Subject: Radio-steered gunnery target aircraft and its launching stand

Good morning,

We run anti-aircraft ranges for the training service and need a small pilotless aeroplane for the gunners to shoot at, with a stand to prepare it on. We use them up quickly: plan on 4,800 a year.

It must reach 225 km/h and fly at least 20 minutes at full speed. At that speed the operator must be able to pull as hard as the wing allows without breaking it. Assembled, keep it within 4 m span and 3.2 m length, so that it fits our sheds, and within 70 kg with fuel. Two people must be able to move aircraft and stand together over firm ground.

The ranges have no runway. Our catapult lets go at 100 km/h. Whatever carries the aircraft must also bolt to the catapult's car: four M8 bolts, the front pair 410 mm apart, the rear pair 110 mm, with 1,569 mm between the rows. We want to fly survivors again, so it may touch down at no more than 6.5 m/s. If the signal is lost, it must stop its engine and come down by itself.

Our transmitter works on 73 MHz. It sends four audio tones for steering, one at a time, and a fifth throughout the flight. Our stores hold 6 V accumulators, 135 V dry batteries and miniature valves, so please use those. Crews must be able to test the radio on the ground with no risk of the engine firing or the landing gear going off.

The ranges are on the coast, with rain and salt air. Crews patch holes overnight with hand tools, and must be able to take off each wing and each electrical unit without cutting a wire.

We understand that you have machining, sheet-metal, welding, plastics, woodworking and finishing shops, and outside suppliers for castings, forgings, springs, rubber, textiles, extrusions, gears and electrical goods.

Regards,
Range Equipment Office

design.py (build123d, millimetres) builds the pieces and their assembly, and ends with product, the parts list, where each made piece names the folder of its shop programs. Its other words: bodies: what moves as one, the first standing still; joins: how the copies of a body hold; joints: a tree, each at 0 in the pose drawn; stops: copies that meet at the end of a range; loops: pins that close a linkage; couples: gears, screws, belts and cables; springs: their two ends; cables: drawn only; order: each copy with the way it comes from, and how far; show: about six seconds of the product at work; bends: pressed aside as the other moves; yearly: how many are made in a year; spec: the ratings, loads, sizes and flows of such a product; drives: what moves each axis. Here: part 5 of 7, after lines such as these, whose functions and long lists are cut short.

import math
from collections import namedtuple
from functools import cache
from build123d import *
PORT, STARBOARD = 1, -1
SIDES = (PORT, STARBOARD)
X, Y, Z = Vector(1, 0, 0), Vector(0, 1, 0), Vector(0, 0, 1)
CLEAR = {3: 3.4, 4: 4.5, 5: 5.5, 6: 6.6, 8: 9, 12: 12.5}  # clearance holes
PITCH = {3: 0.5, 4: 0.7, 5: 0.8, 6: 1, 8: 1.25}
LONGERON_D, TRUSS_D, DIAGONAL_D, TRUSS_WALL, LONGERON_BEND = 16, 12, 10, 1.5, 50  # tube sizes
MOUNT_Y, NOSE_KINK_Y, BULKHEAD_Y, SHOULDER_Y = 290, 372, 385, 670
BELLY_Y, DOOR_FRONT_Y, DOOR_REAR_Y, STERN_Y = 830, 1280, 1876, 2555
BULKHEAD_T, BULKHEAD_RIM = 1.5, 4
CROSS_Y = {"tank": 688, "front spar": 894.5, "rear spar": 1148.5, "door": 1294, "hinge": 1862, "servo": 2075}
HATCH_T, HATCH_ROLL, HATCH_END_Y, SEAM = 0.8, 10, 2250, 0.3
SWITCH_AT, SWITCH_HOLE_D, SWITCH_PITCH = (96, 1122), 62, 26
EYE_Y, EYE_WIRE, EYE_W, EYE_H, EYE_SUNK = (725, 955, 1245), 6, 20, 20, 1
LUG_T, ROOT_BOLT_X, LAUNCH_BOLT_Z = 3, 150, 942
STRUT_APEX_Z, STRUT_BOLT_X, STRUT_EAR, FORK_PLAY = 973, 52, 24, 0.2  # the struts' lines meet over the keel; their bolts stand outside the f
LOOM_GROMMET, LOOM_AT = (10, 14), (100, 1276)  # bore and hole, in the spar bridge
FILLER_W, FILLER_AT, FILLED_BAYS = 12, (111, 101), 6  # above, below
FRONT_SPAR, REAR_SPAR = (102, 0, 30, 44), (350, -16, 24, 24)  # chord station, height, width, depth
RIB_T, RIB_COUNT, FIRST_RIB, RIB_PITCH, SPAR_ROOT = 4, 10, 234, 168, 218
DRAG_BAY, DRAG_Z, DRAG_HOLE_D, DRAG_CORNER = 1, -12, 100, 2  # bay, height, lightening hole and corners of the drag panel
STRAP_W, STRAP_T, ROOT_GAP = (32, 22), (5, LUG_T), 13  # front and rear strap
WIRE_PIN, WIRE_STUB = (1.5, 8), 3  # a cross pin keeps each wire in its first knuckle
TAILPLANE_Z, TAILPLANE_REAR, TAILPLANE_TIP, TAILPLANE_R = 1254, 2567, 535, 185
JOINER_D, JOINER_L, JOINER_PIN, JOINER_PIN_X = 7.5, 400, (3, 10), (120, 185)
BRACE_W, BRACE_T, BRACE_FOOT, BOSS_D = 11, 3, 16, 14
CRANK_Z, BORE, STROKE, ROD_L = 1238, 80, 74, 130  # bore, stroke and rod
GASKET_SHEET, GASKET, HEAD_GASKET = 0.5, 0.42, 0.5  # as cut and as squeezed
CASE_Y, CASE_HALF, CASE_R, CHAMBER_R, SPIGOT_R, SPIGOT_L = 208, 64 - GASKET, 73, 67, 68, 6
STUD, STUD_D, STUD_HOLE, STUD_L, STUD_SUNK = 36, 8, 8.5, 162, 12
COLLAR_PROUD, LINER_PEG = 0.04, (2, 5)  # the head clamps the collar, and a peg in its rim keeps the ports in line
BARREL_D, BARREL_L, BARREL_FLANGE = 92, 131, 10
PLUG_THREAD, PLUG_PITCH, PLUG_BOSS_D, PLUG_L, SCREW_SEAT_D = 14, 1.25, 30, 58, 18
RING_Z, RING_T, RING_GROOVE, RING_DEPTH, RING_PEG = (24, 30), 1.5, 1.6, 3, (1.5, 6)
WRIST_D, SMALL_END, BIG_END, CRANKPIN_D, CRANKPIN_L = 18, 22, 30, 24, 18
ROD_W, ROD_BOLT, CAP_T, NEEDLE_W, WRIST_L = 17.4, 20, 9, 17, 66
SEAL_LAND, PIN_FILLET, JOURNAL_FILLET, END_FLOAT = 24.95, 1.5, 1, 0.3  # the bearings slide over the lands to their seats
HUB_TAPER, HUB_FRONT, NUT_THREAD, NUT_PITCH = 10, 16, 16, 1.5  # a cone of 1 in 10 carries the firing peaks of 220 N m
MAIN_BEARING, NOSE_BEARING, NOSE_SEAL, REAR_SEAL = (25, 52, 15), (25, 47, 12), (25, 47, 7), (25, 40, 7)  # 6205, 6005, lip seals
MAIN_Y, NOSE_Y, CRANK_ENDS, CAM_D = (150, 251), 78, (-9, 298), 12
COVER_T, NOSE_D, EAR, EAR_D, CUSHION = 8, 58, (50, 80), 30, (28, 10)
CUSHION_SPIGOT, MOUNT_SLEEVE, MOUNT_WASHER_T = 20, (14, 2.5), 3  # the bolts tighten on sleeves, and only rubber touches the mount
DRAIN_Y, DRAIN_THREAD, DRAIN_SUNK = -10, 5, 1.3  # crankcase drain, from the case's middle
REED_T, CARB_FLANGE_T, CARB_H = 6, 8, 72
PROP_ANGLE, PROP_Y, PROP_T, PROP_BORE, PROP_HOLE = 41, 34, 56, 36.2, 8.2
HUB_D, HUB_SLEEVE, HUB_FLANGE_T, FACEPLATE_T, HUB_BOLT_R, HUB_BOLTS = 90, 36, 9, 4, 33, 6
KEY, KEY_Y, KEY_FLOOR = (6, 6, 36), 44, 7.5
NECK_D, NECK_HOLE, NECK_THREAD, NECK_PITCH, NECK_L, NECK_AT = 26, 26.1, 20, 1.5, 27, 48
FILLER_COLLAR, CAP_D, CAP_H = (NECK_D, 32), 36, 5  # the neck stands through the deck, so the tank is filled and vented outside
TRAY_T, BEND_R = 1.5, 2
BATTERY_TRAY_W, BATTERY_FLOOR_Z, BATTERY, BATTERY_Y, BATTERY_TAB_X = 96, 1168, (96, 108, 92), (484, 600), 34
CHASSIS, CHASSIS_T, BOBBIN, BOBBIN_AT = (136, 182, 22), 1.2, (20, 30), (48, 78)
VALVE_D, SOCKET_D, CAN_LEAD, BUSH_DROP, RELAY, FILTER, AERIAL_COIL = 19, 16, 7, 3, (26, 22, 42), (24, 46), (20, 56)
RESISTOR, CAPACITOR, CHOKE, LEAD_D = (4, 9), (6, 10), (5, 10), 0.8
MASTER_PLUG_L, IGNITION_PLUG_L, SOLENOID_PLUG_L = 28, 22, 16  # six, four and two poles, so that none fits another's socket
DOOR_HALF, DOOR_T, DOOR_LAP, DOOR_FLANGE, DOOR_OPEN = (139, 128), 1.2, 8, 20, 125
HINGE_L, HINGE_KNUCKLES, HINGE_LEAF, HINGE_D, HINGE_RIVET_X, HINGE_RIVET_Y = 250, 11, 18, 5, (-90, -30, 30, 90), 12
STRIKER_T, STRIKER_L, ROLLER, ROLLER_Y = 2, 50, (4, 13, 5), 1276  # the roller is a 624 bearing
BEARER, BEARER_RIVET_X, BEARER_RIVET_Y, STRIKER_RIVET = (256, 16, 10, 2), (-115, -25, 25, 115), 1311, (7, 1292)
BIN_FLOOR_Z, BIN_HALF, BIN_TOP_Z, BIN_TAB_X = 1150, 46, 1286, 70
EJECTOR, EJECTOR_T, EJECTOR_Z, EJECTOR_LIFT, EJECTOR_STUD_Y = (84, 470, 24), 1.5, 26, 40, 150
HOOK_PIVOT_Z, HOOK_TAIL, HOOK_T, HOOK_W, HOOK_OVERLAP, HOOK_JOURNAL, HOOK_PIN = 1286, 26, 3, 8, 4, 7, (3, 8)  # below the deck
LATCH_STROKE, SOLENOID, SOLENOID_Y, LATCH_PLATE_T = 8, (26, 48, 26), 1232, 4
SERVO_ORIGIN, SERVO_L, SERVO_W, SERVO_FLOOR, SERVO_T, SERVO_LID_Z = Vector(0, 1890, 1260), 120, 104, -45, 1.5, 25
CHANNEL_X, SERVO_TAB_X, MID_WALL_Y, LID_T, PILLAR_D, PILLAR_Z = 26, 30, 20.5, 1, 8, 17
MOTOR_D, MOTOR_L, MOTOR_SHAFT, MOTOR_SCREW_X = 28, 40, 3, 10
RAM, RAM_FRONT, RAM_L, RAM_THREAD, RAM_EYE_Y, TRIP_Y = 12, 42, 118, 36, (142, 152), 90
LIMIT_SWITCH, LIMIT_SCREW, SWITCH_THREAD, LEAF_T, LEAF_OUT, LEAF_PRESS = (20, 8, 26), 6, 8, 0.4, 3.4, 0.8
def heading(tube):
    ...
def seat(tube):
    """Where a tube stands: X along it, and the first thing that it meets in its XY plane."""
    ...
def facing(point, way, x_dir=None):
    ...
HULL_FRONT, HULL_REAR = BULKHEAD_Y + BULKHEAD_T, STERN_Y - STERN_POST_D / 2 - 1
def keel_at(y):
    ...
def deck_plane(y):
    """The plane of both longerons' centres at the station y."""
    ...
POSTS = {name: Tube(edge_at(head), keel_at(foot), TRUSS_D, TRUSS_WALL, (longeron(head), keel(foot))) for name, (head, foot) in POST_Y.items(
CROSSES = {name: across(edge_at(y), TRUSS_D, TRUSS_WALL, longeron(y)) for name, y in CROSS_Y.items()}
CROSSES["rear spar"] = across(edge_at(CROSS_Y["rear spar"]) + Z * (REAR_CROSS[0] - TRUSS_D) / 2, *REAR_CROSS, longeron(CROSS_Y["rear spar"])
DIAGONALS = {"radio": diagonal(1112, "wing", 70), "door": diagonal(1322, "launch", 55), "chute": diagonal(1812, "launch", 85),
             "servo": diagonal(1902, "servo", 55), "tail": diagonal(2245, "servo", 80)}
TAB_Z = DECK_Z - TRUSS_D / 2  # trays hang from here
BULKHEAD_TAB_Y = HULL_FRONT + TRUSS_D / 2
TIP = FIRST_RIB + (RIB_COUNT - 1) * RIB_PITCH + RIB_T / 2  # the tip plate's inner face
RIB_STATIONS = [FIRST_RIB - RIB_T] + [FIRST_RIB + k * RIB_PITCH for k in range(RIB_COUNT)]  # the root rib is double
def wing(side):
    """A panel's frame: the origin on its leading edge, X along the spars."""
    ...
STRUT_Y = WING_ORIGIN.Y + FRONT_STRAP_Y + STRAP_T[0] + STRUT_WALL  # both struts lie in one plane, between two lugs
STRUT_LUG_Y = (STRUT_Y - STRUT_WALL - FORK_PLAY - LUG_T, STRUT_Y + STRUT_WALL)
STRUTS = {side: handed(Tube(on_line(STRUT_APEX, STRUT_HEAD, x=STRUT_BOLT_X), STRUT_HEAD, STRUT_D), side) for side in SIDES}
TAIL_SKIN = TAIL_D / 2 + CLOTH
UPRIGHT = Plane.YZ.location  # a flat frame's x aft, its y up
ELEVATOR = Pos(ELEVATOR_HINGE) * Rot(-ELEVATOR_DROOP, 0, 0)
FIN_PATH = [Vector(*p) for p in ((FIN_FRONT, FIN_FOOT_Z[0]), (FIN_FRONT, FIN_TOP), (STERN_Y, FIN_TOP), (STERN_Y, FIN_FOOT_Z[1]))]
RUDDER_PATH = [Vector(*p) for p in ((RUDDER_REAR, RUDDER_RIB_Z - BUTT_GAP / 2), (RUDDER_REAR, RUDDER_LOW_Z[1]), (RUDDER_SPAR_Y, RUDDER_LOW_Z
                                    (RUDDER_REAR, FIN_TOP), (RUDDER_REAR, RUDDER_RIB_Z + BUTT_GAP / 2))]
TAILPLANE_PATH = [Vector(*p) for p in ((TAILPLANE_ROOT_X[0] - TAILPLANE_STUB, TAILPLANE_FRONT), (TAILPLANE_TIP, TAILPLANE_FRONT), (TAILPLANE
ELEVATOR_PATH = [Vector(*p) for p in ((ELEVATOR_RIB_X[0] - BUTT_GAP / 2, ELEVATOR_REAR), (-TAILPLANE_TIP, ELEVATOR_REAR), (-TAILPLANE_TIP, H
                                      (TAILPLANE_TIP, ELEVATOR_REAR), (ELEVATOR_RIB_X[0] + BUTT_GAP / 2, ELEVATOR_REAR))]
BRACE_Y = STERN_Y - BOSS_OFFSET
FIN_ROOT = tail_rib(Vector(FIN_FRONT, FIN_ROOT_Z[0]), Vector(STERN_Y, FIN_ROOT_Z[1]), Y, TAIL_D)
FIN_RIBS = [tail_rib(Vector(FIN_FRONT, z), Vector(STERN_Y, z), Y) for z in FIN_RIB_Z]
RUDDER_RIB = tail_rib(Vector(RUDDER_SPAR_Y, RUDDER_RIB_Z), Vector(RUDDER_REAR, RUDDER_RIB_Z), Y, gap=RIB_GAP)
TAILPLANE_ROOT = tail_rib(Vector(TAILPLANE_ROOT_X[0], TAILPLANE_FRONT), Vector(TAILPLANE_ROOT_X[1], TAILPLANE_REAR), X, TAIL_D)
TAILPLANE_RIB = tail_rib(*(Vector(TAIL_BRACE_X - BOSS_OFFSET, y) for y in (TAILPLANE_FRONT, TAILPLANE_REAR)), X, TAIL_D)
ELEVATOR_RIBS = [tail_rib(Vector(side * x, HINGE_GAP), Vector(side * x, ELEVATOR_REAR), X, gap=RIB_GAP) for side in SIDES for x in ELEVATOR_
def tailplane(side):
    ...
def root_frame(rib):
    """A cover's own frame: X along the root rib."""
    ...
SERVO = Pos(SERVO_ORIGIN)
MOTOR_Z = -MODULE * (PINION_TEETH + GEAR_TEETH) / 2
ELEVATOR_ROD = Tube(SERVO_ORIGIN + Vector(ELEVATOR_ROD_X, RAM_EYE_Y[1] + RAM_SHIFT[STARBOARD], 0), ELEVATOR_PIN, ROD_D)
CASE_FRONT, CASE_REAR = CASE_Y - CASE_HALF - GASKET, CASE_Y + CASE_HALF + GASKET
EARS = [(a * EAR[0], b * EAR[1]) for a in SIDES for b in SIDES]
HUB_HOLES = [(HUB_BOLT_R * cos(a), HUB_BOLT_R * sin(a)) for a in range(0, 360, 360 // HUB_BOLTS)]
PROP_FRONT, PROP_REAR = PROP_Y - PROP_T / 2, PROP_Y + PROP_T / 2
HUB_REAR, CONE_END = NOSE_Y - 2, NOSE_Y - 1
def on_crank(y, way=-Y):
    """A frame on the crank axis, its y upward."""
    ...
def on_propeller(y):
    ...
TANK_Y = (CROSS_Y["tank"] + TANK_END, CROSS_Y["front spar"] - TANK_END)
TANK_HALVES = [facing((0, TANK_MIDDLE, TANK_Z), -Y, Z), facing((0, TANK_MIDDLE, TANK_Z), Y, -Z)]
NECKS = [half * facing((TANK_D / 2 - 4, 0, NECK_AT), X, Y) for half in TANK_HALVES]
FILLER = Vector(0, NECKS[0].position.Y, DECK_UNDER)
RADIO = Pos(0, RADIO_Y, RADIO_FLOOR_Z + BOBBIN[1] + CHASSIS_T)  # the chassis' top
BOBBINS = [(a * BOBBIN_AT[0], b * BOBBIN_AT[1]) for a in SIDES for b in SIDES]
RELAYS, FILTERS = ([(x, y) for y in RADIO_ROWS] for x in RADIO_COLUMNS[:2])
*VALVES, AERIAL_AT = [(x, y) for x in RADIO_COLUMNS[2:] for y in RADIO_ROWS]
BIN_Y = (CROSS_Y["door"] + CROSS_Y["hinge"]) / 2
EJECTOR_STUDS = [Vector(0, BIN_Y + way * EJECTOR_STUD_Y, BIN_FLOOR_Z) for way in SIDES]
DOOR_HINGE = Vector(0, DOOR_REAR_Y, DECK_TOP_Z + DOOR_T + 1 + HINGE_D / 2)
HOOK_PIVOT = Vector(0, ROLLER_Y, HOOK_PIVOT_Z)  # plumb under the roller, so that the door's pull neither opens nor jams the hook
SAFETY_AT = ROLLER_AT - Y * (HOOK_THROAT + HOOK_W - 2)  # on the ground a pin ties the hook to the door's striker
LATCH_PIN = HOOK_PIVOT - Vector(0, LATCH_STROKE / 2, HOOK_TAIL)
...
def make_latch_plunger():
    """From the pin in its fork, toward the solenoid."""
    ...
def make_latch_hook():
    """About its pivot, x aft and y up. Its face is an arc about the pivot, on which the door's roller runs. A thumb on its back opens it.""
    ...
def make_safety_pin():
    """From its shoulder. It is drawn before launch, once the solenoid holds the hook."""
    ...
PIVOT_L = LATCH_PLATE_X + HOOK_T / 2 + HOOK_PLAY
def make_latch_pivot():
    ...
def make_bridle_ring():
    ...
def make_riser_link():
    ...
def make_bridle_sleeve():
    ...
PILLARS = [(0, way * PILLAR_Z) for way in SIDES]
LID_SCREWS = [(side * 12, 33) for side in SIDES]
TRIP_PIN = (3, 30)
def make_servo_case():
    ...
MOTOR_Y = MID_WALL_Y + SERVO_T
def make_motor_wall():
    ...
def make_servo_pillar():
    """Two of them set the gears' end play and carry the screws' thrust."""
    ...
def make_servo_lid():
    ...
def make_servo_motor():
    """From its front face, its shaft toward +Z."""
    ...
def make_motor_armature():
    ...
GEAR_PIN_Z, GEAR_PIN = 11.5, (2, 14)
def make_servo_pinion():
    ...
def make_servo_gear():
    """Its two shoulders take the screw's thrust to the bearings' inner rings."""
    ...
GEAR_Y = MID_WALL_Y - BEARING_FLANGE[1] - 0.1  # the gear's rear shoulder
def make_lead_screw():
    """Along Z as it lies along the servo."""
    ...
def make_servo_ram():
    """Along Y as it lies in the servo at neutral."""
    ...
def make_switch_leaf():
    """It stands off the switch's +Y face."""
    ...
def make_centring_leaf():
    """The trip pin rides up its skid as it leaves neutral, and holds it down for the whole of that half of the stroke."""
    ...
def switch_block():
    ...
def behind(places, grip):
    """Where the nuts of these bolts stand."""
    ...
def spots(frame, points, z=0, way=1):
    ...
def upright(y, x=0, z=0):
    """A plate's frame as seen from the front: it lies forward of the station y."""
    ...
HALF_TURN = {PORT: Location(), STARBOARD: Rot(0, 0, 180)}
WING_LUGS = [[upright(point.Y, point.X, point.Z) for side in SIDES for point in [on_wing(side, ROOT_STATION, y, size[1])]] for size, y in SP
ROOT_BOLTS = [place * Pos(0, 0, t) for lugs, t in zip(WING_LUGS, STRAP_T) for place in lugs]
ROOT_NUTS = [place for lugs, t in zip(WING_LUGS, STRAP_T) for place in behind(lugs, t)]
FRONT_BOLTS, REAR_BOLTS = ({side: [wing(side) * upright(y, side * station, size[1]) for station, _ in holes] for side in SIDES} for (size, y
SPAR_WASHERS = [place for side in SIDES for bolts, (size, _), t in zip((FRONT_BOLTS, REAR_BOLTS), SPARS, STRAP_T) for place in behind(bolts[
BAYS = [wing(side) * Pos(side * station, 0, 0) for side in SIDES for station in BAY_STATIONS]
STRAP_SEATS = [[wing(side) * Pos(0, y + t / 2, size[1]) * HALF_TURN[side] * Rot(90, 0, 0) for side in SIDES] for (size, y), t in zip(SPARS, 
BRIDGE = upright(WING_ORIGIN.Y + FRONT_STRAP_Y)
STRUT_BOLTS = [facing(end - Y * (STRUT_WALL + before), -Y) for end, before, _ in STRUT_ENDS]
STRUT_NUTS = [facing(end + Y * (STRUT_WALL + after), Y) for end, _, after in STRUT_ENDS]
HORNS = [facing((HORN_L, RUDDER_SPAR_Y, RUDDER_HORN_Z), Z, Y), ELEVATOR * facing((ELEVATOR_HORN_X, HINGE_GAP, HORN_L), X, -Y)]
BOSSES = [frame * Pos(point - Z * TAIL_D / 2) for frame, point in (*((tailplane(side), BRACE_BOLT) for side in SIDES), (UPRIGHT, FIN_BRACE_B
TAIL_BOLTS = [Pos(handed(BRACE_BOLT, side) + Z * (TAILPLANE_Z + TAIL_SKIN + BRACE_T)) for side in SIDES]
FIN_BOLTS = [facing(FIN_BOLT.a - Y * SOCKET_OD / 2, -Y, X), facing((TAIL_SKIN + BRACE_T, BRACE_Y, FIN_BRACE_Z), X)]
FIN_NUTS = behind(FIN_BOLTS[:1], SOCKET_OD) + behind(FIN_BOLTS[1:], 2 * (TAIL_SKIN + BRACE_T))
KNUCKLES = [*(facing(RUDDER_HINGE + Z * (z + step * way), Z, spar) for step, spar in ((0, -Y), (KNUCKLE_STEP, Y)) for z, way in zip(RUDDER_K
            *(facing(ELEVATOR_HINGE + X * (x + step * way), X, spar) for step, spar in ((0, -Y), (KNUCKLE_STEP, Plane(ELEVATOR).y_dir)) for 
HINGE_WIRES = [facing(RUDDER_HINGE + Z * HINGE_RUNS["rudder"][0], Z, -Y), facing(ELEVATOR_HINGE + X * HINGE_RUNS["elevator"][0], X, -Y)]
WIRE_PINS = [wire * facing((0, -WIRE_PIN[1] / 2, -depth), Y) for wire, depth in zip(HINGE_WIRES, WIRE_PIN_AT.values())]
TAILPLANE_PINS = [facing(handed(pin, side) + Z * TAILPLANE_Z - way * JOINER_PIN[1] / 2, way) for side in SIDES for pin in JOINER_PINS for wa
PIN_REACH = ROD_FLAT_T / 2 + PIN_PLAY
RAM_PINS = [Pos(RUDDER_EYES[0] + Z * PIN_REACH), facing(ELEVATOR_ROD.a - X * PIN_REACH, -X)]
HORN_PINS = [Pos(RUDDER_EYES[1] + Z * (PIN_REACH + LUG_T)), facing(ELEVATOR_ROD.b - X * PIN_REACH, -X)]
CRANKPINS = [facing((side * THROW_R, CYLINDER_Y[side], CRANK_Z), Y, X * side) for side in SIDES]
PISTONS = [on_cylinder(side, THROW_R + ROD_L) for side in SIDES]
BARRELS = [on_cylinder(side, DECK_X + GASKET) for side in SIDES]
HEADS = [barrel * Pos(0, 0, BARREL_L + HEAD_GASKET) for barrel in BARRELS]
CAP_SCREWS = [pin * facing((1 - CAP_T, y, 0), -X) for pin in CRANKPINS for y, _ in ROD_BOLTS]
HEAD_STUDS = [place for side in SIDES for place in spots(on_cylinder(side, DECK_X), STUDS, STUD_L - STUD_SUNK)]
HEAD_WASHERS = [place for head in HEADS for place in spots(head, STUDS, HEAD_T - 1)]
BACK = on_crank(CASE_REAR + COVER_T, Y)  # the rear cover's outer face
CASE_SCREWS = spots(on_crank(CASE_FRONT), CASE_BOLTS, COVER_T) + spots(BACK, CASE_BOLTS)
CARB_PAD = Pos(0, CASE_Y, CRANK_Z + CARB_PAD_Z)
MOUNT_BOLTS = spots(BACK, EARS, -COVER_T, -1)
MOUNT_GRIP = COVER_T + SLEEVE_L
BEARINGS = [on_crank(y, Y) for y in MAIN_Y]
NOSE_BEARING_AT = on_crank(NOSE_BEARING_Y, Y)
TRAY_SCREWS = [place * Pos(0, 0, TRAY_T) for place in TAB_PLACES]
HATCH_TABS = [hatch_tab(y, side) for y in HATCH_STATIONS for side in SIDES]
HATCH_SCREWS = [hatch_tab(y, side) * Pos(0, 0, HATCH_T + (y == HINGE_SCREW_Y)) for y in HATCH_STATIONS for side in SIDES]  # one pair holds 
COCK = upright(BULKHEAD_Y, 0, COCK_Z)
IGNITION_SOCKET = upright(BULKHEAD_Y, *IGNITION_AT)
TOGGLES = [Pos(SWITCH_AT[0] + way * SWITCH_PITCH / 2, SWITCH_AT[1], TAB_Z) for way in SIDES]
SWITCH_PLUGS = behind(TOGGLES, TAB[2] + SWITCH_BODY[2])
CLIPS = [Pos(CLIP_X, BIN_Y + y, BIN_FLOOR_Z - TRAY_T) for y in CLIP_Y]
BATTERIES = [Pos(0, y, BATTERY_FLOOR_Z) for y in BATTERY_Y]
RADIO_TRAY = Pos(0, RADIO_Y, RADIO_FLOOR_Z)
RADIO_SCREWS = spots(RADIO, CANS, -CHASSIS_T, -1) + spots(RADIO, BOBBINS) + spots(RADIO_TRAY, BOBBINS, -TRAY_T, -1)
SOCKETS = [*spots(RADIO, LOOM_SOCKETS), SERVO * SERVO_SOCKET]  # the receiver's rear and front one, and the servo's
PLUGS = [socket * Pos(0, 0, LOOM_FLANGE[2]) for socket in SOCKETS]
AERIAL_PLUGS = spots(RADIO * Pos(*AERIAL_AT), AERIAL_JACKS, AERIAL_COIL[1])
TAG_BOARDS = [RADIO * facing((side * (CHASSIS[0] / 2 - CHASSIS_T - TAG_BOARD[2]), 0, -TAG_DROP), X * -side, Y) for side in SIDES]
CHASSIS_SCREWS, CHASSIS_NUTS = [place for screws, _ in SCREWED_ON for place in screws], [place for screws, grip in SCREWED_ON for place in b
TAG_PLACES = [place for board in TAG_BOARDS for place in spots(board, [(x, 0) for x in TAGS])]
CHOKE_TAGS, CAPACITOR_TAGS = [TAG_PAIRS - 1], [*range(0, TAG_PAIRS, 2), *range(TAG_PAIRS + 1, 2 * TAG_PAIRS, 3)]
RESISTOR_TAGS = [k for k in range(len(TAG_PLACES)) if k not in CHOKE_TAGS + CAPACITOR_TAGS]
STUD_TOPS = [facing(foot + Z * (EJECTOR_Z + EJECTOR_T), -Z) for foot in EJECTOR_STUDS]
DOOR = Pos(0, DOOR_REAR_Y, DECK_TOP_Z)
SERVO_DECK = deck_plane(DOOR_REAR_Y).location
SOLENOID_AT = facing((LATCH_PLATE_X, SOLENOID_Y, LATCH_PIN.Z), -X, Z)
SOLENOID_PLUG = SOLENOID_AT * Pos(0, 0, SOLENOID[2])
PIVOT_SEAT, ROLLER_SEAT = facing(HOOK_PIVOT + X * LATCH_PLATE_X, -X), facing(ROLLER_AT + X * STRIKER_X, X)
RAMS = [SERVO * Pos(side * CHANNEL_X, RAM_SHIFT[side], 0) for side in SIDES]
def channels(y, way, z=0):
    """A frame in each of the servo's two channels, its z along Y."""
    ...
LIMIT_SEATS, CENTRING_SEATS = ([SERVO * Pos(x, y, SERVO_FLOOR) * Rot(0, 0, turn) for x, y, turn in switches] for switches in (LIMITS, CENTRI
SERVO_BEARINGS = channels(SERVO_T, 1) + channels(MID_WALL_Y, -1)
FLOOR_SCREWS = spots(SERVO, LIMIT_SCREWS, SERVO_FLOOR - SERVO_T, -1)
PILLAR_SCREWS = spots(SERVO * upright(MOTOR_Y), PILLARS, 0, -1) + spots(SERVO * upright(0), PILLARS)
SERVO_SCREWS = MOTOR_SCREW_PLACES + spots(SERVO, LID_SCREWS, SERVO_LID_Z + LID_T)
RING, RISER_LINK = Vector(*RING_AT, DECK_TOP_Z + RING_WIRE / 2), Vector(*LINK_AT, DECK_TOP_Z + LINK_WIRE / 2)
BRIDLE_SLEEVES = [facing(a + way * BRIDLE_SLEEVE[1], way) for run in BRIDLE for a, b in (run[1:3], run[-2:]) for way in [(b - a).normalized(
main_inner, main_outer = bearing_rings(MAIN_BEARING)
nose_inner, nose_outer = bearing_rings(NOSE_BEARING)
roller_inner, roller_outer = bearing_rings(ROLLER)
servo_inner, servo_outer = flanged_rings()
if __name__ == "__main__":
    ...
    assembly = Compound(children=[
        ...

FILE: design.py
        *[place * make_hatch_tab() for place in HATCH_TABS],  # Hatch tab
        Pos(*SWITCH_AT, TAB_Z) * make_switch_tab(),  # Switch tab-1
        BRIDGE * make_spar_bridge(),  # Spar bridge-1
        *[place * make_rear_wing_lug() for place in WING_LUGS[1]],  # Rear wing lug
        *[upright(y + LUG_T, 0, STRUT_APEX_Z + (keel_at(y + LUG_T / 2) - keel_at(STRUT_Y)).Z) * make_strut_lug() for y in STRUT_LUG_Y],  # Strut lug
        Pos(LAUNCH_BOLT - X * LUG_T / 2) * UPRIGHT * make_launch_lug(),  # Launch lug-1
        *[eye(y, side) * make_bridle_eye() for y in EYE_Y for side in SIDES],  # Bridle eye
        Pos(LATCH_PLATE_X, 0, 0) * UPRIGHT * make_latch_plate(),  # Latch plate-1
        *[BRIDGE * Pos(side * LOOM_AT[0], LOOM_AT[1]) * grommet(LOOM_GROMMET, STRAP_T[0]) for side in SIDES],  # Loom grommet
        Location() * make_nose_cover(),  # Nose cover-1
        Location() * make_centre_cover(),  # Centre cover-1
        Location() * make_chute_bay_cover(),  # Chute bay cover-1
        Location() * make_tail_cover(),  # Tail cover-1
        deck_plane(HATCH_END_Y).location * make_tail_deck(),  # Tail deck-1
        deck_plane(HULL_FRONT).location * make_nose_hatch(),  # Nose hatch-1
        deck_plane(SHOULDER_Y).location * make_equipment_hatch(),  # Equipment hatch-1
        deck_plane(DOOR_FRONT_Y).location * make_deck_strip_port(),  # Deck strip port-1
        deck_plane(DOOR_FRONT_Y).location * make_deck_strip_starboard(),  # Deck strip starboard-1
        SERVO_DECK * make_servo_hatch(),  # Servo hatch-1
        *[place * pan_screw(4, 6) for place in HATCH_SCREWS],  # Hatch screw
        Pos(RING) * make_bridle_ring(),  # Bridle ring-1
        Pos(RISER_LINK) * make_riser_link(),  # Riser link-1
        *[place * make_bridle_sleeve() for place in BRIDLE_SLEEVES],  # Bridle sleeve

        *[wing(side) * Pos(0, *FRONT_SPAR[:2]) * HALF_TURN[side] * make_front_spar() for side in SIDES],  # Front spar
        *[wing(side) * Pos(0, *REAR_SPAR[:2]) * HALF_TURN[side] * make_rear_spar() for side in SIDES],  # Rear spar
        *[wing(side) * Pos(side * station, 0, 0) * UPRIGHT * make_rib() for side in SIDES for station in RIB_STATIONS],  # Rib
        *[place * Pos(0, 0, DRAG_Z) * make_drag_panel() for place in BAYS[DRAG_BAY::FILLED_BAYS]],  # Drag panel
        *[place * make_upper_filler() for place in BAYS],  # Upper filler
        *[place * make_lower_filler() for place in BAYS],  # Lower filler
        wing(PORT) * make_nose_skin_port(),  # Nose skin port-1
        wing(STARBOARD) * make_nose_skin_starboard(),  # Nose skin starboard-1
        *[wing(side) * Pos(side * (TIP - PANEL_L / 2), 0, 0) * make_trailing_edge() for side in SIDES],  # Trailing edge
        *[wing(side) * Pos(side * (TIP + RIB_T / 2), 0, 0) * UPRIGHT * make_wing_tip() for side in SIDES],  # Wing tip
        *[place * make_front_root_strap() for place in STRAP_SEATS[0]],  # Front root strap
        *[place * make_rear_root_strap() for place in STRAP_SEATS[1]],  # Rear root strap
        *[place * make_strut_strap() for place in STRAP_SEATS[0]],  # Strut strap
        *[place * hex_bolt(6, 50) for side in SIDES for place in FRONT_BOLTS[side]],  # Front spar bolt
        *[place * hex_bolt(6, 40) for side in SIDES for place in REAR_BOLTS[side]],  # Rear spar bolt
        *[place * washer(6) for place in SPAR_WASHERS],  # Spar washer
        *[place * Pos(0, 0, 1.6) * nut(6, lock=True) for place in SPAR_WASHERS],  # Spar nut

        wing(PORT) * make_wing_cover_port(),  # Wing cover port-1
        wing(STARBOARD) * make_wing_cover_starboard(),  # Wing cover starboard-1
        *[facing(STRUTS[side].a, Y, heading(STRUTS[side])) * make_lift_strut() for side in SIDES],  # Lift strut
        *[place * hex_bolt(8, 25) for place in ROOT_BOLTS],  # Root bolt
        *[place * nut(8, lock=True) for place in ROOT_NUTS],  # Root nut
        *[place * hex_bolt(8, 20) for place in STRUT_BOLTS],  # Strut bolt
        *[place * nut(8, lock=True) for place in STRUT_NUTS],  # Strut nut

        UPRIGHT * Pos(FIN_PATH[0]) * make_fin_frame(),  # Fin frame-1
        UPRIGHT * seat(FIN_ROOT) * make_fin_root_rib(),  # Fin root rib-1
        *[UPRIGHT * seat(rib) * make_fin_rib() for rib in FIN_RIBS],  # Fin rib
        UPRIGHT * root_frame(FIN_ROOT) * make_fin_cover_port(),  # Fin cover port-1
        UPRIGHT * root_frame(FIN_ROOT) * make_fin_cover_starboard(),  # Fin cover starboard-1
        UPRIGHT * Pos(RUDDER_PATH[0]) * make_rudder_frame(),  # Rudder frame-1
        UPRIGHT * seat(RUDDER_RIB) * make_rudder_rib(),  # Rudder rib-1
        UPRIGHT * make_rudder_cover_port(),  # Rudder cover port-1
        UPRIGHT * make_rudder_cover_starboard(),  # Rudder cover starboard-1
        *[tailplane(side) * Pos(TAILPLANE_PATH[0]) * make_tailplane_frame() for side in SIDES],  # Tailplane frame
        *[tailplane(side) * seat(TAILPLANE_ROOT) * make_tailplane_root_rib() for side in SIDES],  # Tailplane root rib
        *[tailplane(side) * seat(TAILPLANE_RIB) * make_tailplane_rib() for side in SIDES],  # Tailplane rib
        *[tailplane(side) * root_frame(TAILPLANE_ROOT) * make_tailplane_cover_a() for side in SIDES],  # Tailplane cover A
        *[tailplane(side) * root_frame(TAILPLANE_ROOT) * make_tailplane_cover_b() for side in SIDES],  # Tailplane cover B
        ELEVATOR * Pos(ELEVATOR_PATH[0]) * make_elevator_frame(),  # Elevator frame-1
        *[ELEVATOR * seat(rib) * make_elevator_rib() for rib in ELEVATOR_RIBS],  # Elevator rib
        ELEVATOR * make_elevator_upper_cover(),  # Elevator upper cover-1
        ELEVATOR * Rot(0, 180, 0) * make_elevator_lower_cover(),  # Elevator lower cover-1
        *[place * make_hinge_knuckle() for place in KNUCKLES],  # Hinge knuckle
        HINGE_WIRES[0] * make_rudder_hinge_wire(),  # Rudder hinge wire-1
        HINGE_WIRES[1] * make_elevator_hinge_wire(),  # Elevator hinge wire-1
        *[place * spring_pin(*WIRE_PIN) for place in WIRE_PINS],  # Wire pin
        *[place * spring_pin(*JOINER_PIN) for place in TAILPLANE_PINS],  # Tailplane pin
        *[place * make_control_horn() for place in HORNS],  # Control horn
        *[place * make_brace_boss() for place in BOSSES],  # Brace boss
        *[Pos(0, BRACE_Y, TAILPLANE_Z) * HALF_TURN[side] * make_tail_brace() for side in SIDES],  # Tail brace
        *[place * hex_bolt(4, 20) for place in TAIL_BOLTS],  # Tail bolt
        *[place * nut(4, lock=True) for place in behind(TAIL_BOLTS, 2 * TAIL_SKIN + BRACE_T)],  # Tail nut
        *[place * hex_bolt(4, 25) for place in FIN_BOLTS],  # Fin bolt
        *[place * nut(4, lock=True) for place in FIN_NUTS],  # Fin nut
        RUDDER_ROD_FRAME.location * make_rudder_rod(),  # Rudder rod-1
        facing(ELEVATOR_ROD.a, X, heading(ELEVATOR_ROD)) * make_elevator_rod(),  # Elevator rod-1
        *[place * hex_bolt(4, 20) for place in RAM_PINS],  # Ram pin
        *[place * nut(4, lock=True) for place in behind(RAM_PINS, 2 * PIN_REACH + RAM)],  # Ram nut
        *[place * hex_bolt(4, 12) for place in HORN_PINS],  # Horn pin
        *[place * nut(4, lock=True) for place in behind(HORN_PINS, 2 * PIN_REACH + LUG_T)],  # Horn nut

        Pos(0, CASE_Y, CRANK_Z) * make_crankcase(),  # Crankcase-1
        Pos(0, CASE_Y, CRANK_Z) * DRAIN_SEAT.location * make_drain_cock(),  # Drain cock-1
        *[on_crank(CASE_Y + way * (CASE_HALF + GASKET / 2)) * make_cover_gasket() for way in (-1, 1)],  # Cover gasket
        on_crank(CASE_FRONT) * make_nose_case(),  # Nose case-1
        on_crank(CASE_REAR, Y) * make_rear_cover(),  # Rear cover-1
        *[place * cap_screw(6, 20) for place in CASE_SCREWS],  # Case screw
        facing((0, 0, CRANK_Z), Y, X) * make_crankshaft(),  # Crankshaft-1
        *[place * main_inner for place in BEARINGS],  # Main bearing inner
        *[place * main_outer for place in BEARINGS],  # Main bearing outer
        NOSE_BEARING_AT * nose_inner,  # Nose bearing inner-1
        NOSE_BEARING_AT * nose_outer,  # Nose bearing outer-1
        on_crank(NOSE_Y, Y) * ring(SEAL_LAND, *NOSE_SEAL[1:]),  # Nose seal-1
        on_crank(CASE_REAR + COVER_T) * ring(SEAL_LAND, *REAR_SEAL[1:]),  # Rear seal-1
        *[place * make_connecting_rod() for place in CRANKPINS],  # Connecting rod
        *[place * Rot(0, 0, 180) * make_rod_cap() for place in CRANKPINS],  # Rod cap
        *[pin * facing((0, y, 0), X) * make_rod_dowel() for pin in CRANKPINS for y, _ in ROD_BOLTS],  # Rod dowel
        *[place * Rot(0, 0, turn) * make_big_end_bearing() for place in CRANKPINS for turn in (0, 180)],  # Big end bearing
        *[place * cap_screw(5, 20) for place in CAP_SCREWS],  # Cap screw
        *[place * Pos(ROD_L, 0, -NEEDLE_W / 2) * make_small_end_bush() for place in CRANKPINS],  # Small end bush
        *[place * make_piston() for place in PISTONS],  # Piston
        *[place * Pos(0, 0, z + 0.05) * HALF_TURN[side] * make_piston_ring() for place in PISTONS for side, z in zip(SIDES, RING_Z)],  # Piston ring
        *[place * peg * spring_pin(*RING_PEG) for place in PISTONS for peg in PEG_SEATS],  # Ring peg
        *[place * facing((-WRIST_L / 2, 0, 0), X) * ring(WRIST_D - 7, WRIST_D, WRIST_L) for place in PISTONS],  # Wrist pin
        *[place * groove * make_circlip() for place in PISTONS for groove in CIRCLIP_SEATS],  # Circlip
        *[place * Pos(0, 0, -GASKET / 2) * make_base_gasket() for place in BARRELS],  # Base gasket
        *[place * make_cylinder() for place in BARRELS],  # Cylinder
        *[place * make_cylinder_liner() for place in BARRELS],  # Cylinder liner
        *[place * Pos(*LINER_PEG_AT, BARREL_L - PEG_DEPTH) * spring_pin(*LINER_PEG) for place in BARRELS],  # Liner peg
        *[place * Pos(0, 0, BARREL_L) * make_head_gasket() for place in BARRELS],  # Head gasket
        *[place * make_cylinder_head() for place in HEADS],  # Cylinder head
        *[place * shank(STUD_D, STUD_L) for place in HEAD_STUDS],  # Head stud
        *[place * washer(STUD_D) for place in HEAD_WASHERS],  # Head washer
        *[place * Pos(0, 0, 1.6) * nut(STUD_D) for place in HEAD_WASHERS],  # Head nut
        *[place * Pos(0, 0, PLUG_SEAT) * make_spark_plug() for place in HEADS],  # Spark plug
        CARB_PAD * make_reed_valve(),  # Reed valve-1
        CARB_PAD * Pos(0, 0, REED_T) * make_carburettor(),  # Carburettor-1
        *[place * cap_screw(6, 25) for place in spots(CARB_PAD, CARB_BOLTS, REED_T + CARB_FLANGE_T)],  # Carburettor screw
        BACK * make_ignition_coil(),  # Ignition coil-1
        *[place * pan_screw(5, 10) for place in spots(BACK, COIL_SCREWS, COIL_FOOT_T)],  # Coil screw
        BACK * make_contact_breaker(),  # Contact breaker-1
        *[place * pan_screw(4, 10) for place in spots(BACK, BREAKER_SCREWS, BREAKER_FOOT_T)],  # Breaker screw
        *[place * make_mount_sleeve() for place in spots(BACK, EARS)],  # Mount sleeve
        *[place * make_engine_cushion() for place in spots(BACK, EARS) + spots(BACK, EARS, SLEEVE_L, -1)],  # Engine cushion
        *[place * hex_bolt(8, 50) for place in MOUNT_BOLTS],  # Mount bolt
        *[place * ring(CLEAR[8], CUSHION[0], MOUNT_WASHER_T) for place in behind(MOUNT_BOLTS, MOUNT_GRIP)],  # Mount washer
        *[place * nut(8, lock=True) for place in behind(MOUNT_BOLTS, MOUNT_GRIP + MOUNT_WASHER_T)],  # Mount nut
        facing((KEY_FLOOR, KEY_Y, CRANK_Z), X, Y) * make_hub_key(),  # Hub key-1
        on_crank(HUB_REAR) * make_propeller_hub(),  # Propeller hub-1
        on_propeller(PROP_Y) * make_propeller(),  # Propeller-1
        on_propeller(PROP_FRONT) * make_faceplate(),  # Faceplate-1
        *[place * hex_bolt(8, 80) for place in spots(on_propeller(PROP_REAR), HUB_HOLES, -HUB_FLANGE_T, -1)],  # Propeller bolt
        *[place * nut(8, lock=True) for place in spots(on_propeller(PROP_FRONT), HUB_HOLES, FACEPLATE_T)],  # Propeller nut
        on_crank(HUB_FRONT) * washer(NUT_THREAD),  # Hub washer-1
        on_crank(HUB_FRONT - 3) * nut(NUT_THREAD, lock=True),  # Hub nut-1

        *[place * make_tank_half() for place in TANK_HALVES],  # Tank half
        *[place * make_tank_neck() for place in NECKS],  # Tank neck
        *[Pos(0, y, TAB_Z) * HALF_TURN[way] * make_tank_hanger() for y, way in zip(TANK_Y, SIDES)],  # Tank hanger
        Pos(FILLER) * grommet(FILLER_COLLAR, HATCH_T),  # Filler collar-1
        NECKS[0] * Pos(0, 0, NECK_L) * make_filler_cap(),  # Filler cap-1
        NECKS[1] * Pos(0, 0, NECK_L) * make_tank_outlet(),  # Tank outlet-1
        COCK * make_fuel_cock(),  # Fuel cock-1
        behind([COCK], BULKHEAD_T)[0] * nut(12, 6),  # Cock nut-1
        *[place * pan_screw(4, 6) for place in TRAY_SCREWS],  # Tray screw
        Pos(0, (BULKHEAD_TAB_Y + CROSS_Y["tank"]) / 2, BATTERY_FLOOR_Z) * make_battery_tray(),  # Battery tray-1
        BATTERIES[0] * make_battery(),  # Accumulator-1
        BATTERIES[1] * make_battery(),  # Anode battery-1
        *[place * make_battery_strap() for place in BATTERIES],  # Battery strap
        RADIO_TRAY * make_receiver_tray(),  # Receiver tray-1
        *[place * make_rubber_mount() for place in spots(RADIO_TRAY, BOBBINS)],  # Rubber mount
        RADIO * make_receiver_chassis(),  # Receiver chassis-1
        *[place * round_socket() for place in spots(RADIO, VALVES)],  # Valve socket
        *[place * make_valve() for place in spots(RADIO, VALVES)],  # Valve
        IGNITION_SOCKET * round_socket(),  # Ignition socket-1
        IGNITION_SOCKET * make_ignition_plug(),  # Ignition plug-1
        *[place * ring(SOCKET_D, SOCKET_D + 5, 3) for place in spots(RADIO, VALVES, -CHASSIS_T, -1) + behind([IGNITION_SOCKET], BULKHEAD_T)],  # Socket nut
        *[place * make_loom_socket() for place in SOCKETS],  # Loom socket
        *[place * make_loom_plug() for place in PLUGS],  # Loom plug
        *[place * make_tag_board() for place in TAG_BOARDS],  # Tag board
        *[place * pan_screw(3, 8) for place in CHASSIS_SCREWS],  # Chassis screw
        *[place * nut(3) for place in CHASSIS_NUTS],  # Chassis nut
        *[TAG_PLACES[k] * wire_ended(*RESISTOR) for k in RESISTOR_TAGS],  # Resistor
        *[TAG_PLACES[k] * wire_ended(*CAPACITOR) for k in CAPACITOR_TAGS],  # Capacitor
        *[TAG_PLACES[k] * wire_ended(*CHOKE) for k in CHOKE_TAGS],  # Choke
        *[place * make_aerial_plug() for place in AERIAL_PLUGS],  # Aerial plug
        *[place * make_relay() for place in spots(RADIO, RELAYS)],  # Relay
        *[place * make_tone_filter() for place in spots(RADIO, FILTERS)],  # Tone filter
        RADIO * Pos(*AERIAL_AT) * make_tuning_coil(),  # Tuning coil-1
        *[place * pan_screw(4, 8) for place in RADIO_SCREWS],  # Receiver screw
        TOGGLES[0] * toggle_switch(MASTER_PLUG_L),  # Master switch-1
        TOGGLES[1] * toggle_switch(IGNITION_PLUG_L),  # Ignition switch-1
        SWITCH_PLUGS[0] * unit_plug(MASTER_PLUG_L),  # Master switch plug-1
        SWITCH_PLUGS[1] * unit_plug(IGNITION_PLUG_L),  # Ignition switch plug-1
        SOLENOID_PLUG * unit_plug(SOLENOID_PLUG_L),  # Solenoid plug-1
        *[place * nut(12, 6) for place in TOGGLES],  # Switch nut

        Pos(0, BIN_Y, BIN_FLOOR_Z) * make_parachute_bin(),  # Parachute bin-1
        *[place * make_loom_clip() for place in CLIPS],  # Loom clip
        *[place * Pos(0, 0, TRAY_T) * rivet(TRAY_T + 1) for place in CLIPS],  # Clip rivet
        Pos(0, BIN_Y, BIN_FLOOR_Z + EJECTOR_Z) * make_ejector_plate(),  # Ejector plate-1
        *[place * stud(6, 80) for place in STUD_TOPS],  # Ejector stud
        *[facing(foot - Z * (TRAY_T + EJECTOR_LIFT), -Z) * nut(6, lock=True) for foot in EJECTOR_STUDS],  # Ejector nut
        *[Pos(foot) * make_ejector_spring() for foot in EJECTOR_STUDS],  # Ejector spring
        Pos(0, BIN_Y, PACK_Z) * make_parachute(),  # Parachute-1
        DOOR * make_parachute_door(),  # Parachute door-1
        DOOR * make_door_bearer(),  # Door bearer-1
        DOOR * make_door_striker(),  # Door striker-1
        *[place * rivet(DOOR_T + STRIKER_T) for place in spots(DOOR, BEARER_RIVETS, DOOR_T) + spots(DOOR, STRIKER_RIVETS[:1], DOOR_T + STRIKER_T)],  # Bearer rivet
        DOOR * Pos(*STRIKER_RIVETS[1], DOOR_T + STRIKER_T) * rivet(STRIKER_T + DOOR_T + BEARER[3]),  # Striker rivet-1
        behind([ROLLER_SEAT], STRIKER_T)[0] * hex_bolt(4, 14),  # Roller bolt-1
        ROLLER_SEAT * washer(4),  # Roller washer-1
        ROLLER_SEAT * Pos(0, 0, 0.8) * roller_inner,  # Roller inner-1
        ROLLER_SEAT * Pos(0, 0, 0.8) * roller_outer,  # Roller outer-1
        ROLLER_SEAT * Pos(0, 0, 0.8 + ROLLER[2]) * nut(4, lock=True),  # Roller nut-1
        Pos(DOOR_HINGE) * Rot(0, 0, 180) * make_door_hinge_leaf(),  # Door hinge leaf-1
        Pos(DOOR_HINGE) * Rot(-DECK_FALL, 0, 0) * make_door_hinge_base(),  # Door hinge base-1
        *[DOOR * Pos(x, -HINGE_RIVET_Y, DOOR_T + 1) * rivet(DOOR_T + 1) for x in HINGE_RIVET_X],  # Door rivet
        *[SERVO_DECK * Pos(x, HINGE_RIVET_Y, LONGERON_D / 2 + HATCH_T + 1) * rivet(HATCH_T + 1) for x in HINGE_RIVET_X],  # Hatch rivet
        SOLENOID_AT * make_latch_solenoid(),  # Latch solenoid-1
        facing(LATCH_PIN, -Y, X) * make_latch_plunger(),  # Latch plunger-1
        Pos(HOOK_PIVOT) * UPRIGHT * make_latch_hook(),  # Latch hook-1
        facing(SAFETY_AT + X * HOOK_T / 2, X, Y) * make_safety_pin(),  # Safety pin-1
        facing(LATCH_PIN - X * HOOK_PIN[1] / 2, X) * spring_pin(*HOOK_PIN),  # Hook pin-1
        PIVOT_SEAT * make_latch_pivot(),  # Latch pivot-1
        PIVOT_SEAT * Pos(0, 0, PIVOT_L) * washer(4),  # Pivot washer-1
        PIVOT_SEAT * Pos(0, 0, PIVOT_L + 0.8) * hex_bolt(4, 25),  # Pivot bolt-1
        behind([PIVOT_SEAT], LATCH_PLATE_T)[0] * nut(4, lock=True),  # Pivot nut-1
        *[place * pan_screw(4, 6) for place in spots(SOLENOID_AT, SOLENOID_HOLES, 1.5)],  # Solenoid screw

        SERVO * make_servo_case(),  # Servo case-1
        SERVO * make_motor_wall(),  # Motor wall-1
        *[place * make_servo_pillar() for place in spots(SERVO * upright(MID_WALL_Y), PILLARS)],  # Servo pillar
        *[place * pan_screw(4, 8) for place in PILLAR_SCREWS],  # Pillar screw
        *[place * clinch_nut() for place in spots(SERVO, LID_SCREWS, SERVO_LID_Z - SERVO_T, -1)],  # Lid nut
        SERVO * make_servo_lid(),  # Servo lid-1
        *[place * servo_inner for place in SERVO_BEARINGS],  # Servo bearing inner
        *[place * servo_outer for place in SERVO_BEARINGS],  # Servo bearing outer
        *[place * make_servo_motor() for place in channels(MOTOR_Y, -1, MOTOR_Z)],  # Servo motor
        *[place * make_motor_armature() for place in channels(MOTOR_Y, -1, MOTOR_Z)],  # Motor armature
        *[place * make_servo_pinion() for place in channels(GEAR_Y, -1, MOTOR_Z)],  # Servo pinion
        *[place * make_servo_gear() for place in channels(GEAR_Y, -1)],  # Servo gear
        *[place * make_lead_screw() for place in channels(0, 1)],  # Lead screw
        *[place * facing((-GEAR_PIN[1] / 2, 0, GEAR_PIN_Z), X) * spring_pin(*GEAR_PIN) for place in channels(GEAR_Y, -1)],  # Gear pin
        *[place * make_servo_ram() for place in RAMS],  # Servo ram
        *[place * facing((0, TRIP_Y, RAM / 2), -Z) * spring_pin(*TRIP_PIN) for place in RAMS],  # Trip pin
        *[place * switch_block() for place in LIMIT_SEATS],  # Limit switch
        *[place * make_switch_leaf() for place in LIMIT_SEATS],  # Switch leaf
        *[place * switch_block() for place in CENTRING_SEATS],  # Centring switch
        *[place * make_centring_leaf() for place in CENTRING_SEATS],  # Centring leaf
        *[place * pan_screw(3, 8) for place in FLOOR_SCREWS],  # Switch screw
        *[place * pan_screw(3, 6) for place in SERVO_SCREWS],  # Servo screw
    ])

# ---------------------------------------------------------------- pieces

def made(material, finish, *names, **more):
    return {name: {"folder": name.lower().replace(" ", "_"), "material": material, "finish": finish, **more} for name in names}


def bought(what, material, finish, grams, *threads, **more):
    return {"bought": what, "material": material, "finish": finish, "grams": grams, **({"threads": list(threads)} if threads else {}), **more}


def thread(d, start, end, male=False, pitch=None):
    return {"male": male, "d": d, "pitch": pitch or PITCH[d], "from": list(Vector(start)), "to": list(Vector(end))}


def both(*names):
    return [f"{name} {side}" for name in names for side in ("port", "starboard")]


def copies(name, *numbers):
    return [f"{name}-{number}" for number in numbers or (1,)]


def first(*names):
    return [f"{name}-1" for name in names]


def many(name, count, start=1):
    return copies(name, *range(start, start + count))


STEEL, SHEET, ALLOY, CASTING = "mild steel S235", "steel DC01", "aluminium 5052-H32", "aluminium A356"
AIRFRAME = "structural steel S355"
STAND_PAINT, HULL_PAINT, WING_PAINT, PRIMER, ENGINE_PAINT = "#2c2c30 paint", "#46464c paint", "white paint", "#7d8a4a paint", "#38383a paint"
HAND = {PORT: "port", STARBOARD: "starboard"}
POST_NAMES = {name: f"{name.capitalize()} post" for name in POSTS}
CROSS_NAMES = {name: f"{name.capitalize()} cross tube" for name in CROSSES}
DIAGONAL_NAMES = {name: f"{name.capitalize()} diagonal" for name in DIAGONALS}
STAND_SIDE = ["Stand top rail", "Stand low rail", "Stand post", "Stand front diagonal", "Stand rear diagonal"]
STAND_CROSSES = ["Stand front top cross", "Stand rear top cross", "Stand front low cross", "Stand rear low cross", "Stand middle cross"]
CRADLE_CROSSES = ["Cradle front cross", "Cradle rear cross", "Cradle stay cross", "Cradle pyramid cross", "Cradle beam"]
HULL_COVERS = ["Nose cover", "Centre cover", "Chute bay cover", "Tail cover"]
STOP_HINGE = f"steel piano stop hinge {HINGE_L}, pin 2.5, opening to {DOOR_OPEN} degrees"
FLANGED_BEARING = "flanged ball bearing F626-2Z, 6 x 19 x 6"
LIMIT, CENTRE_FINDER = "change-over lever limit switch 10 A", "change-over switch 10 A with a skid lever, operating at 0.4"
TOGGLE = "two-pole toggle switch 250 V 15 A, bush M12 x 1"
PULL_SOLENOID = "pull solenoid 6 V 6 W continuous, stroke 8, 10 N out and 40 N home, return spring 6 to 12 N, zinc plated plunger, two-pole Jones socket"
MOTOR = "reversible DC motor 6 V 12 W, 28 x 40, 23 mN m at 5000 rpm, 60 mN m stalled"
BLOCK_THREADS = [thread(3, (way * LIMIT_SCREW, 0, 0), (way * LIMIT_SCREW, 0, SWITCH_THREAD)) for way in SIDES]

PIECES = {
    **made(STEEL, STAND_PAINT, "Stand front leg", "Leg core", "Stand rear leg", "Stand foot", *both(*STAND_SIDE), *STAND_CROSSES, "Stand front brace", "Stand rear brace",
           "Cradle rail", *CRADLE_CROSSES, "Cradle spine", "Cradle lug", "Cradle spacer", "Cradle runner", "Cradle saddle", "Cradle leg", "Cradle stay",
           *both("Cradle vee", "Pyramid front leg", "Pyramid rear leg"), "Pyramid cap", "Pylon", "Pylon brace", "Pylon stay", "Pylon gusset", "Pylon jaw"),
    **made(AIRFRAME, HULL_PAINT, "Keel", *both("Longeron", *POST_NAMES.values(), "Cheek tube", "Chin tube"), *CROSS_NAMES.values(), *DIAGONAL_NAMES.values(), "Nose bulkhead", "Tail bulkhead",
           "Engine mount", "Stern post", "Fin socket", "Tailplane joiner", "Frame tab", "Hatch tab", "Switch tab", "Spar bridge", "Rear wing lug", "Strut lug", "Launch lug", "Bridle eye", "Latch plate",
           "Front root strap", "Rear root strap", "Strut strap", "Lift strut", "Fin frame", "Fin root rib", "Fin rib", "Rudder frame", "Rudder rib", "Tailplane frame", "Tailplane root rib", "Tailplane rib",
           "Elevator frame", "Elevator rib", "Hinge knuckle", "Control horn", "Brace boss", "Tail brace", "Rudder rod", "Elevator rod"),
    **made(AIRFRAME, "zinc steel", "Rudder hinge wire", "Elevator hinge wire", "Faceplate", "Door bearer", "Motor wall",
           "Battery tray", "Receiver tray", "Receiver chassis", "Servo case", "Servo lid"),
    **made(AIRFRAME, "zinc steel", "Latch hook", "Door striker"),
    **made("fabric", HULL_PAINT, *HULL_COVERS, "Tail deck", *both("Fin cover", "Rudder cover"), "Tailplane cover A", "Tailplane cover B", "Elevator upper cover", "Elevator lower cover"),
    **made("fabric", WING_PAINT, *both("Wing cover")),
    **made(ALLOY, HULL_PAINT, "Nose hatch", "Equipment hatch", *both("Deck strip"), "Servo hatch", "Parachute door"),
    **made(ALLOY, "aluminium", "Parachute bin", "Ejector plate"),
    **made("spruce", "spruce", "Front spar", "Rear spar", "Trailing edge", "Upper filler", "Lower filler"),
    **made("plywood", "plywood", "Rib", *both("Nose skin")),
    **made("plywood", HULL_PAINT, "Wing tip"),
    **made("maple", "maple", "Propeller"),
    **made(CASTING, "aluminium", "Crankcase", "Nose case", "Rear cover", "Piston"),
    **made(CASTING, ENGINE_PAINT, "Cylinder", "Cylinder head"),
    **made("card", "card", "Cover gasket", "Base gasket"),  # fuel-proof gasket paper
    **made("aluminium 1050-H14", "aluminium", "Head gasket"),
    **made("cast iron", "cast iron", "Cylinder liner"),
    **made("case-hardening steel 16MnCr5", "steel", "Crankshaft", "Connecting rod", "Rod cap"),
    **made("steel C45", "blackened steel", "Propeller hub"),
    **made(SHEET, PRIMER, "Tank half", "Tank hanger"),
    **made(STEEL, PRIMER, "Tank neck"),
    **made(STEEL, "zinc steel", "Mount sleeve", "Launch bush"),
    **made("spring steel", "steel", "Ejector spring"),
    **made("brass C360", "brass", "Servo pinion", "Servo gear", "Servo ram", "Servo pillar", "Latch pivot"),
    **made("phosphor bronze", "bronze", "Small end bush"),
    **made("stainless steel 304", "stainless steel", "Lead screw"),
    **made("plywood", "plywood", "Drag panel"),

    # Every screw and stud in a tapped hole goes in with locking compound; all that shakes has a self-locking nut, and the head nuts are held by their long studs' stretch.
    **{name: {"bought": size} for name, size in {
        "Axle bolt": "ISO4017 M12x110", "Axle thin nut": "ISO4035 M12", "Axle nut": "ISO7040 M12", "Cradle bolt": "ISO4017 M8x25", "Cradle nut": "ISO7040 M8",
        "Launch bolt": "ISO4017 M8x25", "Launch nut": "ISO7040 M8", "Hatch screw": "ISO7045 M4x6", "Front spar bolt": "ISO4017 M6x50", "Rear spar bolt": "ISO4017 M6x40",
        "Spar washer": "ISO7089 M6", "Spar nut": "ISO7040 M6", "Root bolt": "ISO4017 M8x25", "Root nut": "ISO7040 M8", "Strut bolt": "ISO4017 M8x20", "Strut nut": "ISO7040 M8",
        "Tail bolt": "ISO4017 M4x20", "Tail nut": "ISO10511 M4", "Fin bolt": "ISO4017 M4x25", "Fin nut": "ISO10511 M4", "Ram pin": "ISO4017 M4x20",
        "Ram nut": "ISO10511 M4", "Horn pin": "ISO4017 M4x12", "Horn nut": "ISO10511 M4", "Case screw": "ISO4762 M6x20", "Cap screw": "ISO4762 M5x20",
        "Head stud": f"ROD M{STUD_D}x{STUD_L}", "Head washer": "ISO7089 M8", "Head nut": "ISO4032 M8",
        "Main bearing inner": "BEARING 6205", "Main bearing outer": "BEARING 6205", "Nose bearing inner": "BEARING 6005", "Nose bearing outer": "BEARING 6005",
        "Carburettor screw": "ISO4762 M6x25", "Coil screw": "ISO7045 M5x10", "Breaker screw": "ISO7045 M4x10", "Mount bolt": "ISO4017 M8x50",
        "Mount nut": "ISO7040 M8", "Propeller bolt": "ISO4017 M8x80", "Propeller nut": "ISO7040 M8", "Hub washer": "ISO7089 M16", "Hub nut": "ISO10511 M16x1.5",
        "Tray screw": "ISO7045 M4x6", "Cock nut": "ISO4035 M12x1", "Receiver screw": "ISO7045 M4x8", "Switch nut": "ISO4035 M12x1", "Ejector stud": "STUD M6x80", "Ejector nut": "ISO7040 M6",
        "Clip rivet": "RIVET 3x2.5", "Door rivet": "RIVET 3x2.2", "Hatch rivet": "RIVET 3x1.8", "Bearer rivet": "RIVET 3x3.2", "Striker rivet": "RIVET 3x5.2",
        "Chassis screw": "ISO7045 M3x8", "Chassis nut": "ISO4032 M3",
        "Roller bolt": "ISO4017 M4x14", "Roller washer": "ISO7089 M4", "Roller nut": "ISO10511 M4",
        "Pivot washer": "ISO7089 M4", "Pivot bolt": "ISO4017 M4x25", "Pivot nut": "ISO10511 M4", "Solenoid screw": "ISO7045 M4x6",
        "Pillar screw": "ISO7045 M4x8", "Lid nut": "CLINCH M3", "Switch screw": "ISO7045 M3x8", "Servo screw": "ISO7045 M3x6"}.items()},

    **{name: bought(f"spring pin ISO 8752 {d} x {length}, 0.3 larger before it is driven", "spring steel", "blackened steel", grams)
       for name, (d, length), grams in (("Ring peg", RING_PEG, 0.05), ("Liner peg", LINER_PEG, 0.07), ("Hook pin", HOOK_PIN, 0.3), ("Gear pin", GEAR_PIN, 0.2), ("Trip pin", TRIP_PIN, 1.1),
                                        ("Wire pin", WIRE_PIN, 0.07), ("Tailplane pin", JOINER_PIN, 0.4))},
    "Shear rivet": {"bought": "RIVET 3x10", "material": "aluminium", "finish": "aluminium"},  # soft aluminium 1050, a new one for each launch
    **{name: {"bought": "BEARING 624", "material": "stainless steel", "finish": "stainless steel"} for name in ("Roller inner", "Roller outer")},
    "Wheel": bought("truck wheel 150 x 50, plain bore 12, rubber tread on an iron centre", "cast iron", "black rubber", 1500),
    "Large tube plug": bought("ribbed plug for tube 25 x 1.5", "rubber", "black rubber", 4),
    "Small tube plug": bought("ribbed plug for tube 22 x 1.5", "rubber", "black rubber", 3),
    "Filler collar": bought("grommet, bore 26, hole 32, panel 0.8", "rubber NBR", HULL_PAINT, 3),
    "Loom grommet": bought("grommet, bore 10, hole 14, panel 5", "rubber NBR", "black rubber", 1),
    "Loom clip": bought("rubber-lined P-clip for a 7 cable", "steel", "zinc steel", 3),
    "Bridle ring": bought("forged parachute ring 30 x 8, 22 kN", "steel", "zinc steel", 47),
    "Riser link": bought("forged parachute connector link for webbing 25, 22 kN", "steel", "blackened steel", 30),
    "Bridle sleeve": bought("swaged sleeve for wire rope 3", "copper", "blackened steel", 6),
    "Safety pin": bought("ball detent pin 4 x 11 with pull ring", "stainless steel", "steel", 7),
    "Nose seal": bought("shaft seal 25 x 47 x 7", "rubber NBR", "black rubber", 16),
    "Rear seal": bought("shaft seal 25 x 40 x 7", "rubber NBR", "black rubber", 11),
    "Big end bearing": bought("half of a split needle cage 24 x 30 x 17", "steel", "steel", 10),
    "Piston ring": bought("two-stroke piston ring 80 x 1.5, notched for a peg", "spring steel", "blackened steel", 7, flexible=True),
    "Wrist pin": bought("hardened piston pin 18 x 11 x 66", "steel", "steel", 82),
    "Circlip": bought("circlip DIN 472 18 x 1", "spring steel", "blackened steel", 1, flexible=True),
    "Spark plug": bought("spark plug M14 x 1.25, reach 12", "steel", "chrome", 50, thread(PLUG_THREAD, (0, 0, 0), (0, 0, -12), True, PLUG_PITCH)),
    "Reed valve": bought("reed valve plate, bore 28, with its two gaskets", "aluminium", "aluminium", 60),
    "Carburettor": bought("float carburettor with pulse fuel pump, bore 28, throttle set by hand", "zinc", ENGINE_PAINT, 620),
    "Ignition coil": bought("twin-spark ignition coil 6 V 3 A with its foot", "steel", "black paint", 750),
    "Contact breaker": bought("contact breaker 6 V 4 A with condenser and timing screw, for a 12 cam", "bakelite", "black plastic", 110),
    "Engine cushion": bought("spigoted rubber mount 28 x 14, spigot 20, 60 Shore A, 11.5 high before it is squeezed to 10", "rubber NBR", "black rubber", 6),
    "Mount washer": bought("large washer DIN 440 9 x 28 x 3", "steel", "zinc steel", 13),
    "Rod dowel": bought("ground hollow dowel 7 m6 x 5.2 x 6", "steel", "steel", 0.8),
    "Drain cock": bought("screw-down drain cock M5 with its sealing washer", "brass", "brass", 6, thread(DRAIN_THREAD, (0, 0, 0), (0, 0, -DRAIN_WALL), True)),
    "Hub key": bought("parallel key DIN 6885 A 6 x 6 x 36", "steel", "steel", 10),
    "Filler cap": bought("flat filler cap M20 x 1.5 with sealing washer and a ball vent that shuts in a bank", "brass", HULL_PAINT, 55, thread(NECK_THREAD, (0, 0, 0), (0, 0, -10), True, NECK_PITCH)),
    "Fuel cock": bought("bulkhead fuel cock M12 x 1, two nipples for hose 6", "brass", "brass", 60, thread(12, (0, 0, 0), (0, 0, -10), True, 1)),
    "Tank outlet": bought("elbow M20 x 1.5 with strainer and sealing washer, nipple for hose 6", "brass", "brass", 85, thread(NECK_THREAD, (0, 0, 0), (0, 0, -10), True, NECK_PITCH)),
    "Accumulator": bought("lead-acid accumulator 6 V 12 Ah with a 15 A fuse", "rubber", "black plastic", 2300),
    "Anode battery": bought("dry anode battery 135 V with a 0.1 A fuse", "card", "#6b5a3a paint", 1700),
    "Battery strap": bought("webbing strap 25 with buckle", "fabric", "#6f6a45 fabric", 30),
    "Rubber mount": bought("rubber bobbin mount 20 x 30, tapped M4 at both ends", "rubber", "black rubber", 18,
                           thread(4, (0, 0, 0), (0, 0, 10)), thread(4, (0, 0, BOBBIN[1]), (0, 0, BOBBIN[1] - 10))),
    "Valve socket": bought("B7G valve socket, bush M16 x 1", "bakelite", "#4a2a18 plastic", 6, thread(SOCKET_D, (0, 0, 0), (0, 0, -5), True, 1)),
    "Socket nut": bought("ring nut M16 x 1", "brass", "brass", 3, thread(SOCKET_D, (0, 0, 0), (0, 0, 3), False, 1)),
    "Valve": bought("miniature valve B7G, heater 6.3 V 0.15 A", "glass", "clear", 9),
    "Loom socket": bought("Jones chassis socket, eight poles 10 A 250 V", "bakelite", "black plastic", 20),
    "Loom plug": bought("keyed Jones plug, eight poles 10 A 250 V, with hood and cable clamp", "bakelite", "black plastic", 30),
    "Ignition socket": bought("two-pole chassis socket 10 A, bush M16 x 1", "bakelite", "black plastic", 8, thread(SOCKET_D, (0, 0, 0), (0, 0, -5), True, 1)),
    "Ignition plug": bought("keyed two-pole plug 10 A with cable clamp", "bakelite", "black plastic", 12),
    "Aerial plug": bought("spring wander plug 3", "brass", "black plastic", 2),
    "Tag board": bought("tag board 130 x 17, 16 pairs of tinned brass tags, on an insulating backing", "bakelite", "#4a2a18 plastic", 12),
    "Resistor": bought("carbon resistor 0.5 W 250 V, 1 kohm to 4.7 Mohm", "ceramic", "#7a4a22 plastic", 0.6),
    "Capacitor": bought("tubular capacitor 250 V, 50 pF to 0.1 uF", "ceramic", "#c8a85a plastic", 1.2),
    "Choke": bought("radio frequency choke 7 uH", "copper", "copper", 1),
    "Relay": bought("sensitive relay, coil 8 kohm, two change-over contacts 10 A", "steel", "zinc steel", 90, thread(4, (0, 0, 0), (0, 0, 9))),
    "Tone filter": bought("canned audio band filter", "steel", "aluminium", 120, thread(4, (0, 0, 0), (0, 0, 9))),
    "Tuning coil": bought("aerial tuning coil 73 MHz with trimmer, and a coupling loop between two jacks", "bakelite", "copper", 20, thread(4, (0, 0, 0), (0, 0, 9))),
    **{name: bought(f"{TOGGLE}, {poles}-pole Jones socket in its foot", "bakelite", "black plastic", 30, thread(12, (0, 0, 0), (0, 0, 7), True, 1))
       for name, poles in (("Master switch", "six"), ("Ignition switch", "four"))},
    **{name: bought(f"keyed {poles}-pole Jones plug 10 A 250 V, with hood and cable clamp", "bakelite", "black plastic", grams)
       for name, poles, grams in (("Master switch plug", "six", 25), ("Ignition switch plug", "four", 20), ("Solenoid plug", "two", 15))},
    "Parachute": bought("packed cargo parachute 7.3 m with its drogue and riser", "fabric", "#d8d2bd fabric", 4600),
    "Door hinge leaf": bought(STOP_HINGE, "steel", HULL_PAINT, 50),
    "Door hinge base": bought(STOP_HINGE, "steel", HULL_PAINT, 70),
    "Latch solenoid": bought(PULL_SOLENOID, "steel", "zinc steel", 170),
    "Latch plunger": bought(PULL_SOLENOID, "steel", "zinc steel", 22),
    "Servo motor": bought(MOTOR, "steel", "zinc steel", 75, *(thread(3, (way * MOTOR_SCREW_X, 0, 0), (way * MOTOR_SCREW_X, 0, -6)) for way in SIDES)),
    "Motor armature": bought(MOTOR, "steel", "copper", 35),
    "Servo bearing inner": bought(FLANGED_BEARING, "steel", "steel", 2),
    "Servo bearing outer": bought(FLANGED_BEARING, "steel", "steel", 7),
    "Switch leaf": bought(LIMIT, "spring steel", "steel", 0.3, flexible=True),
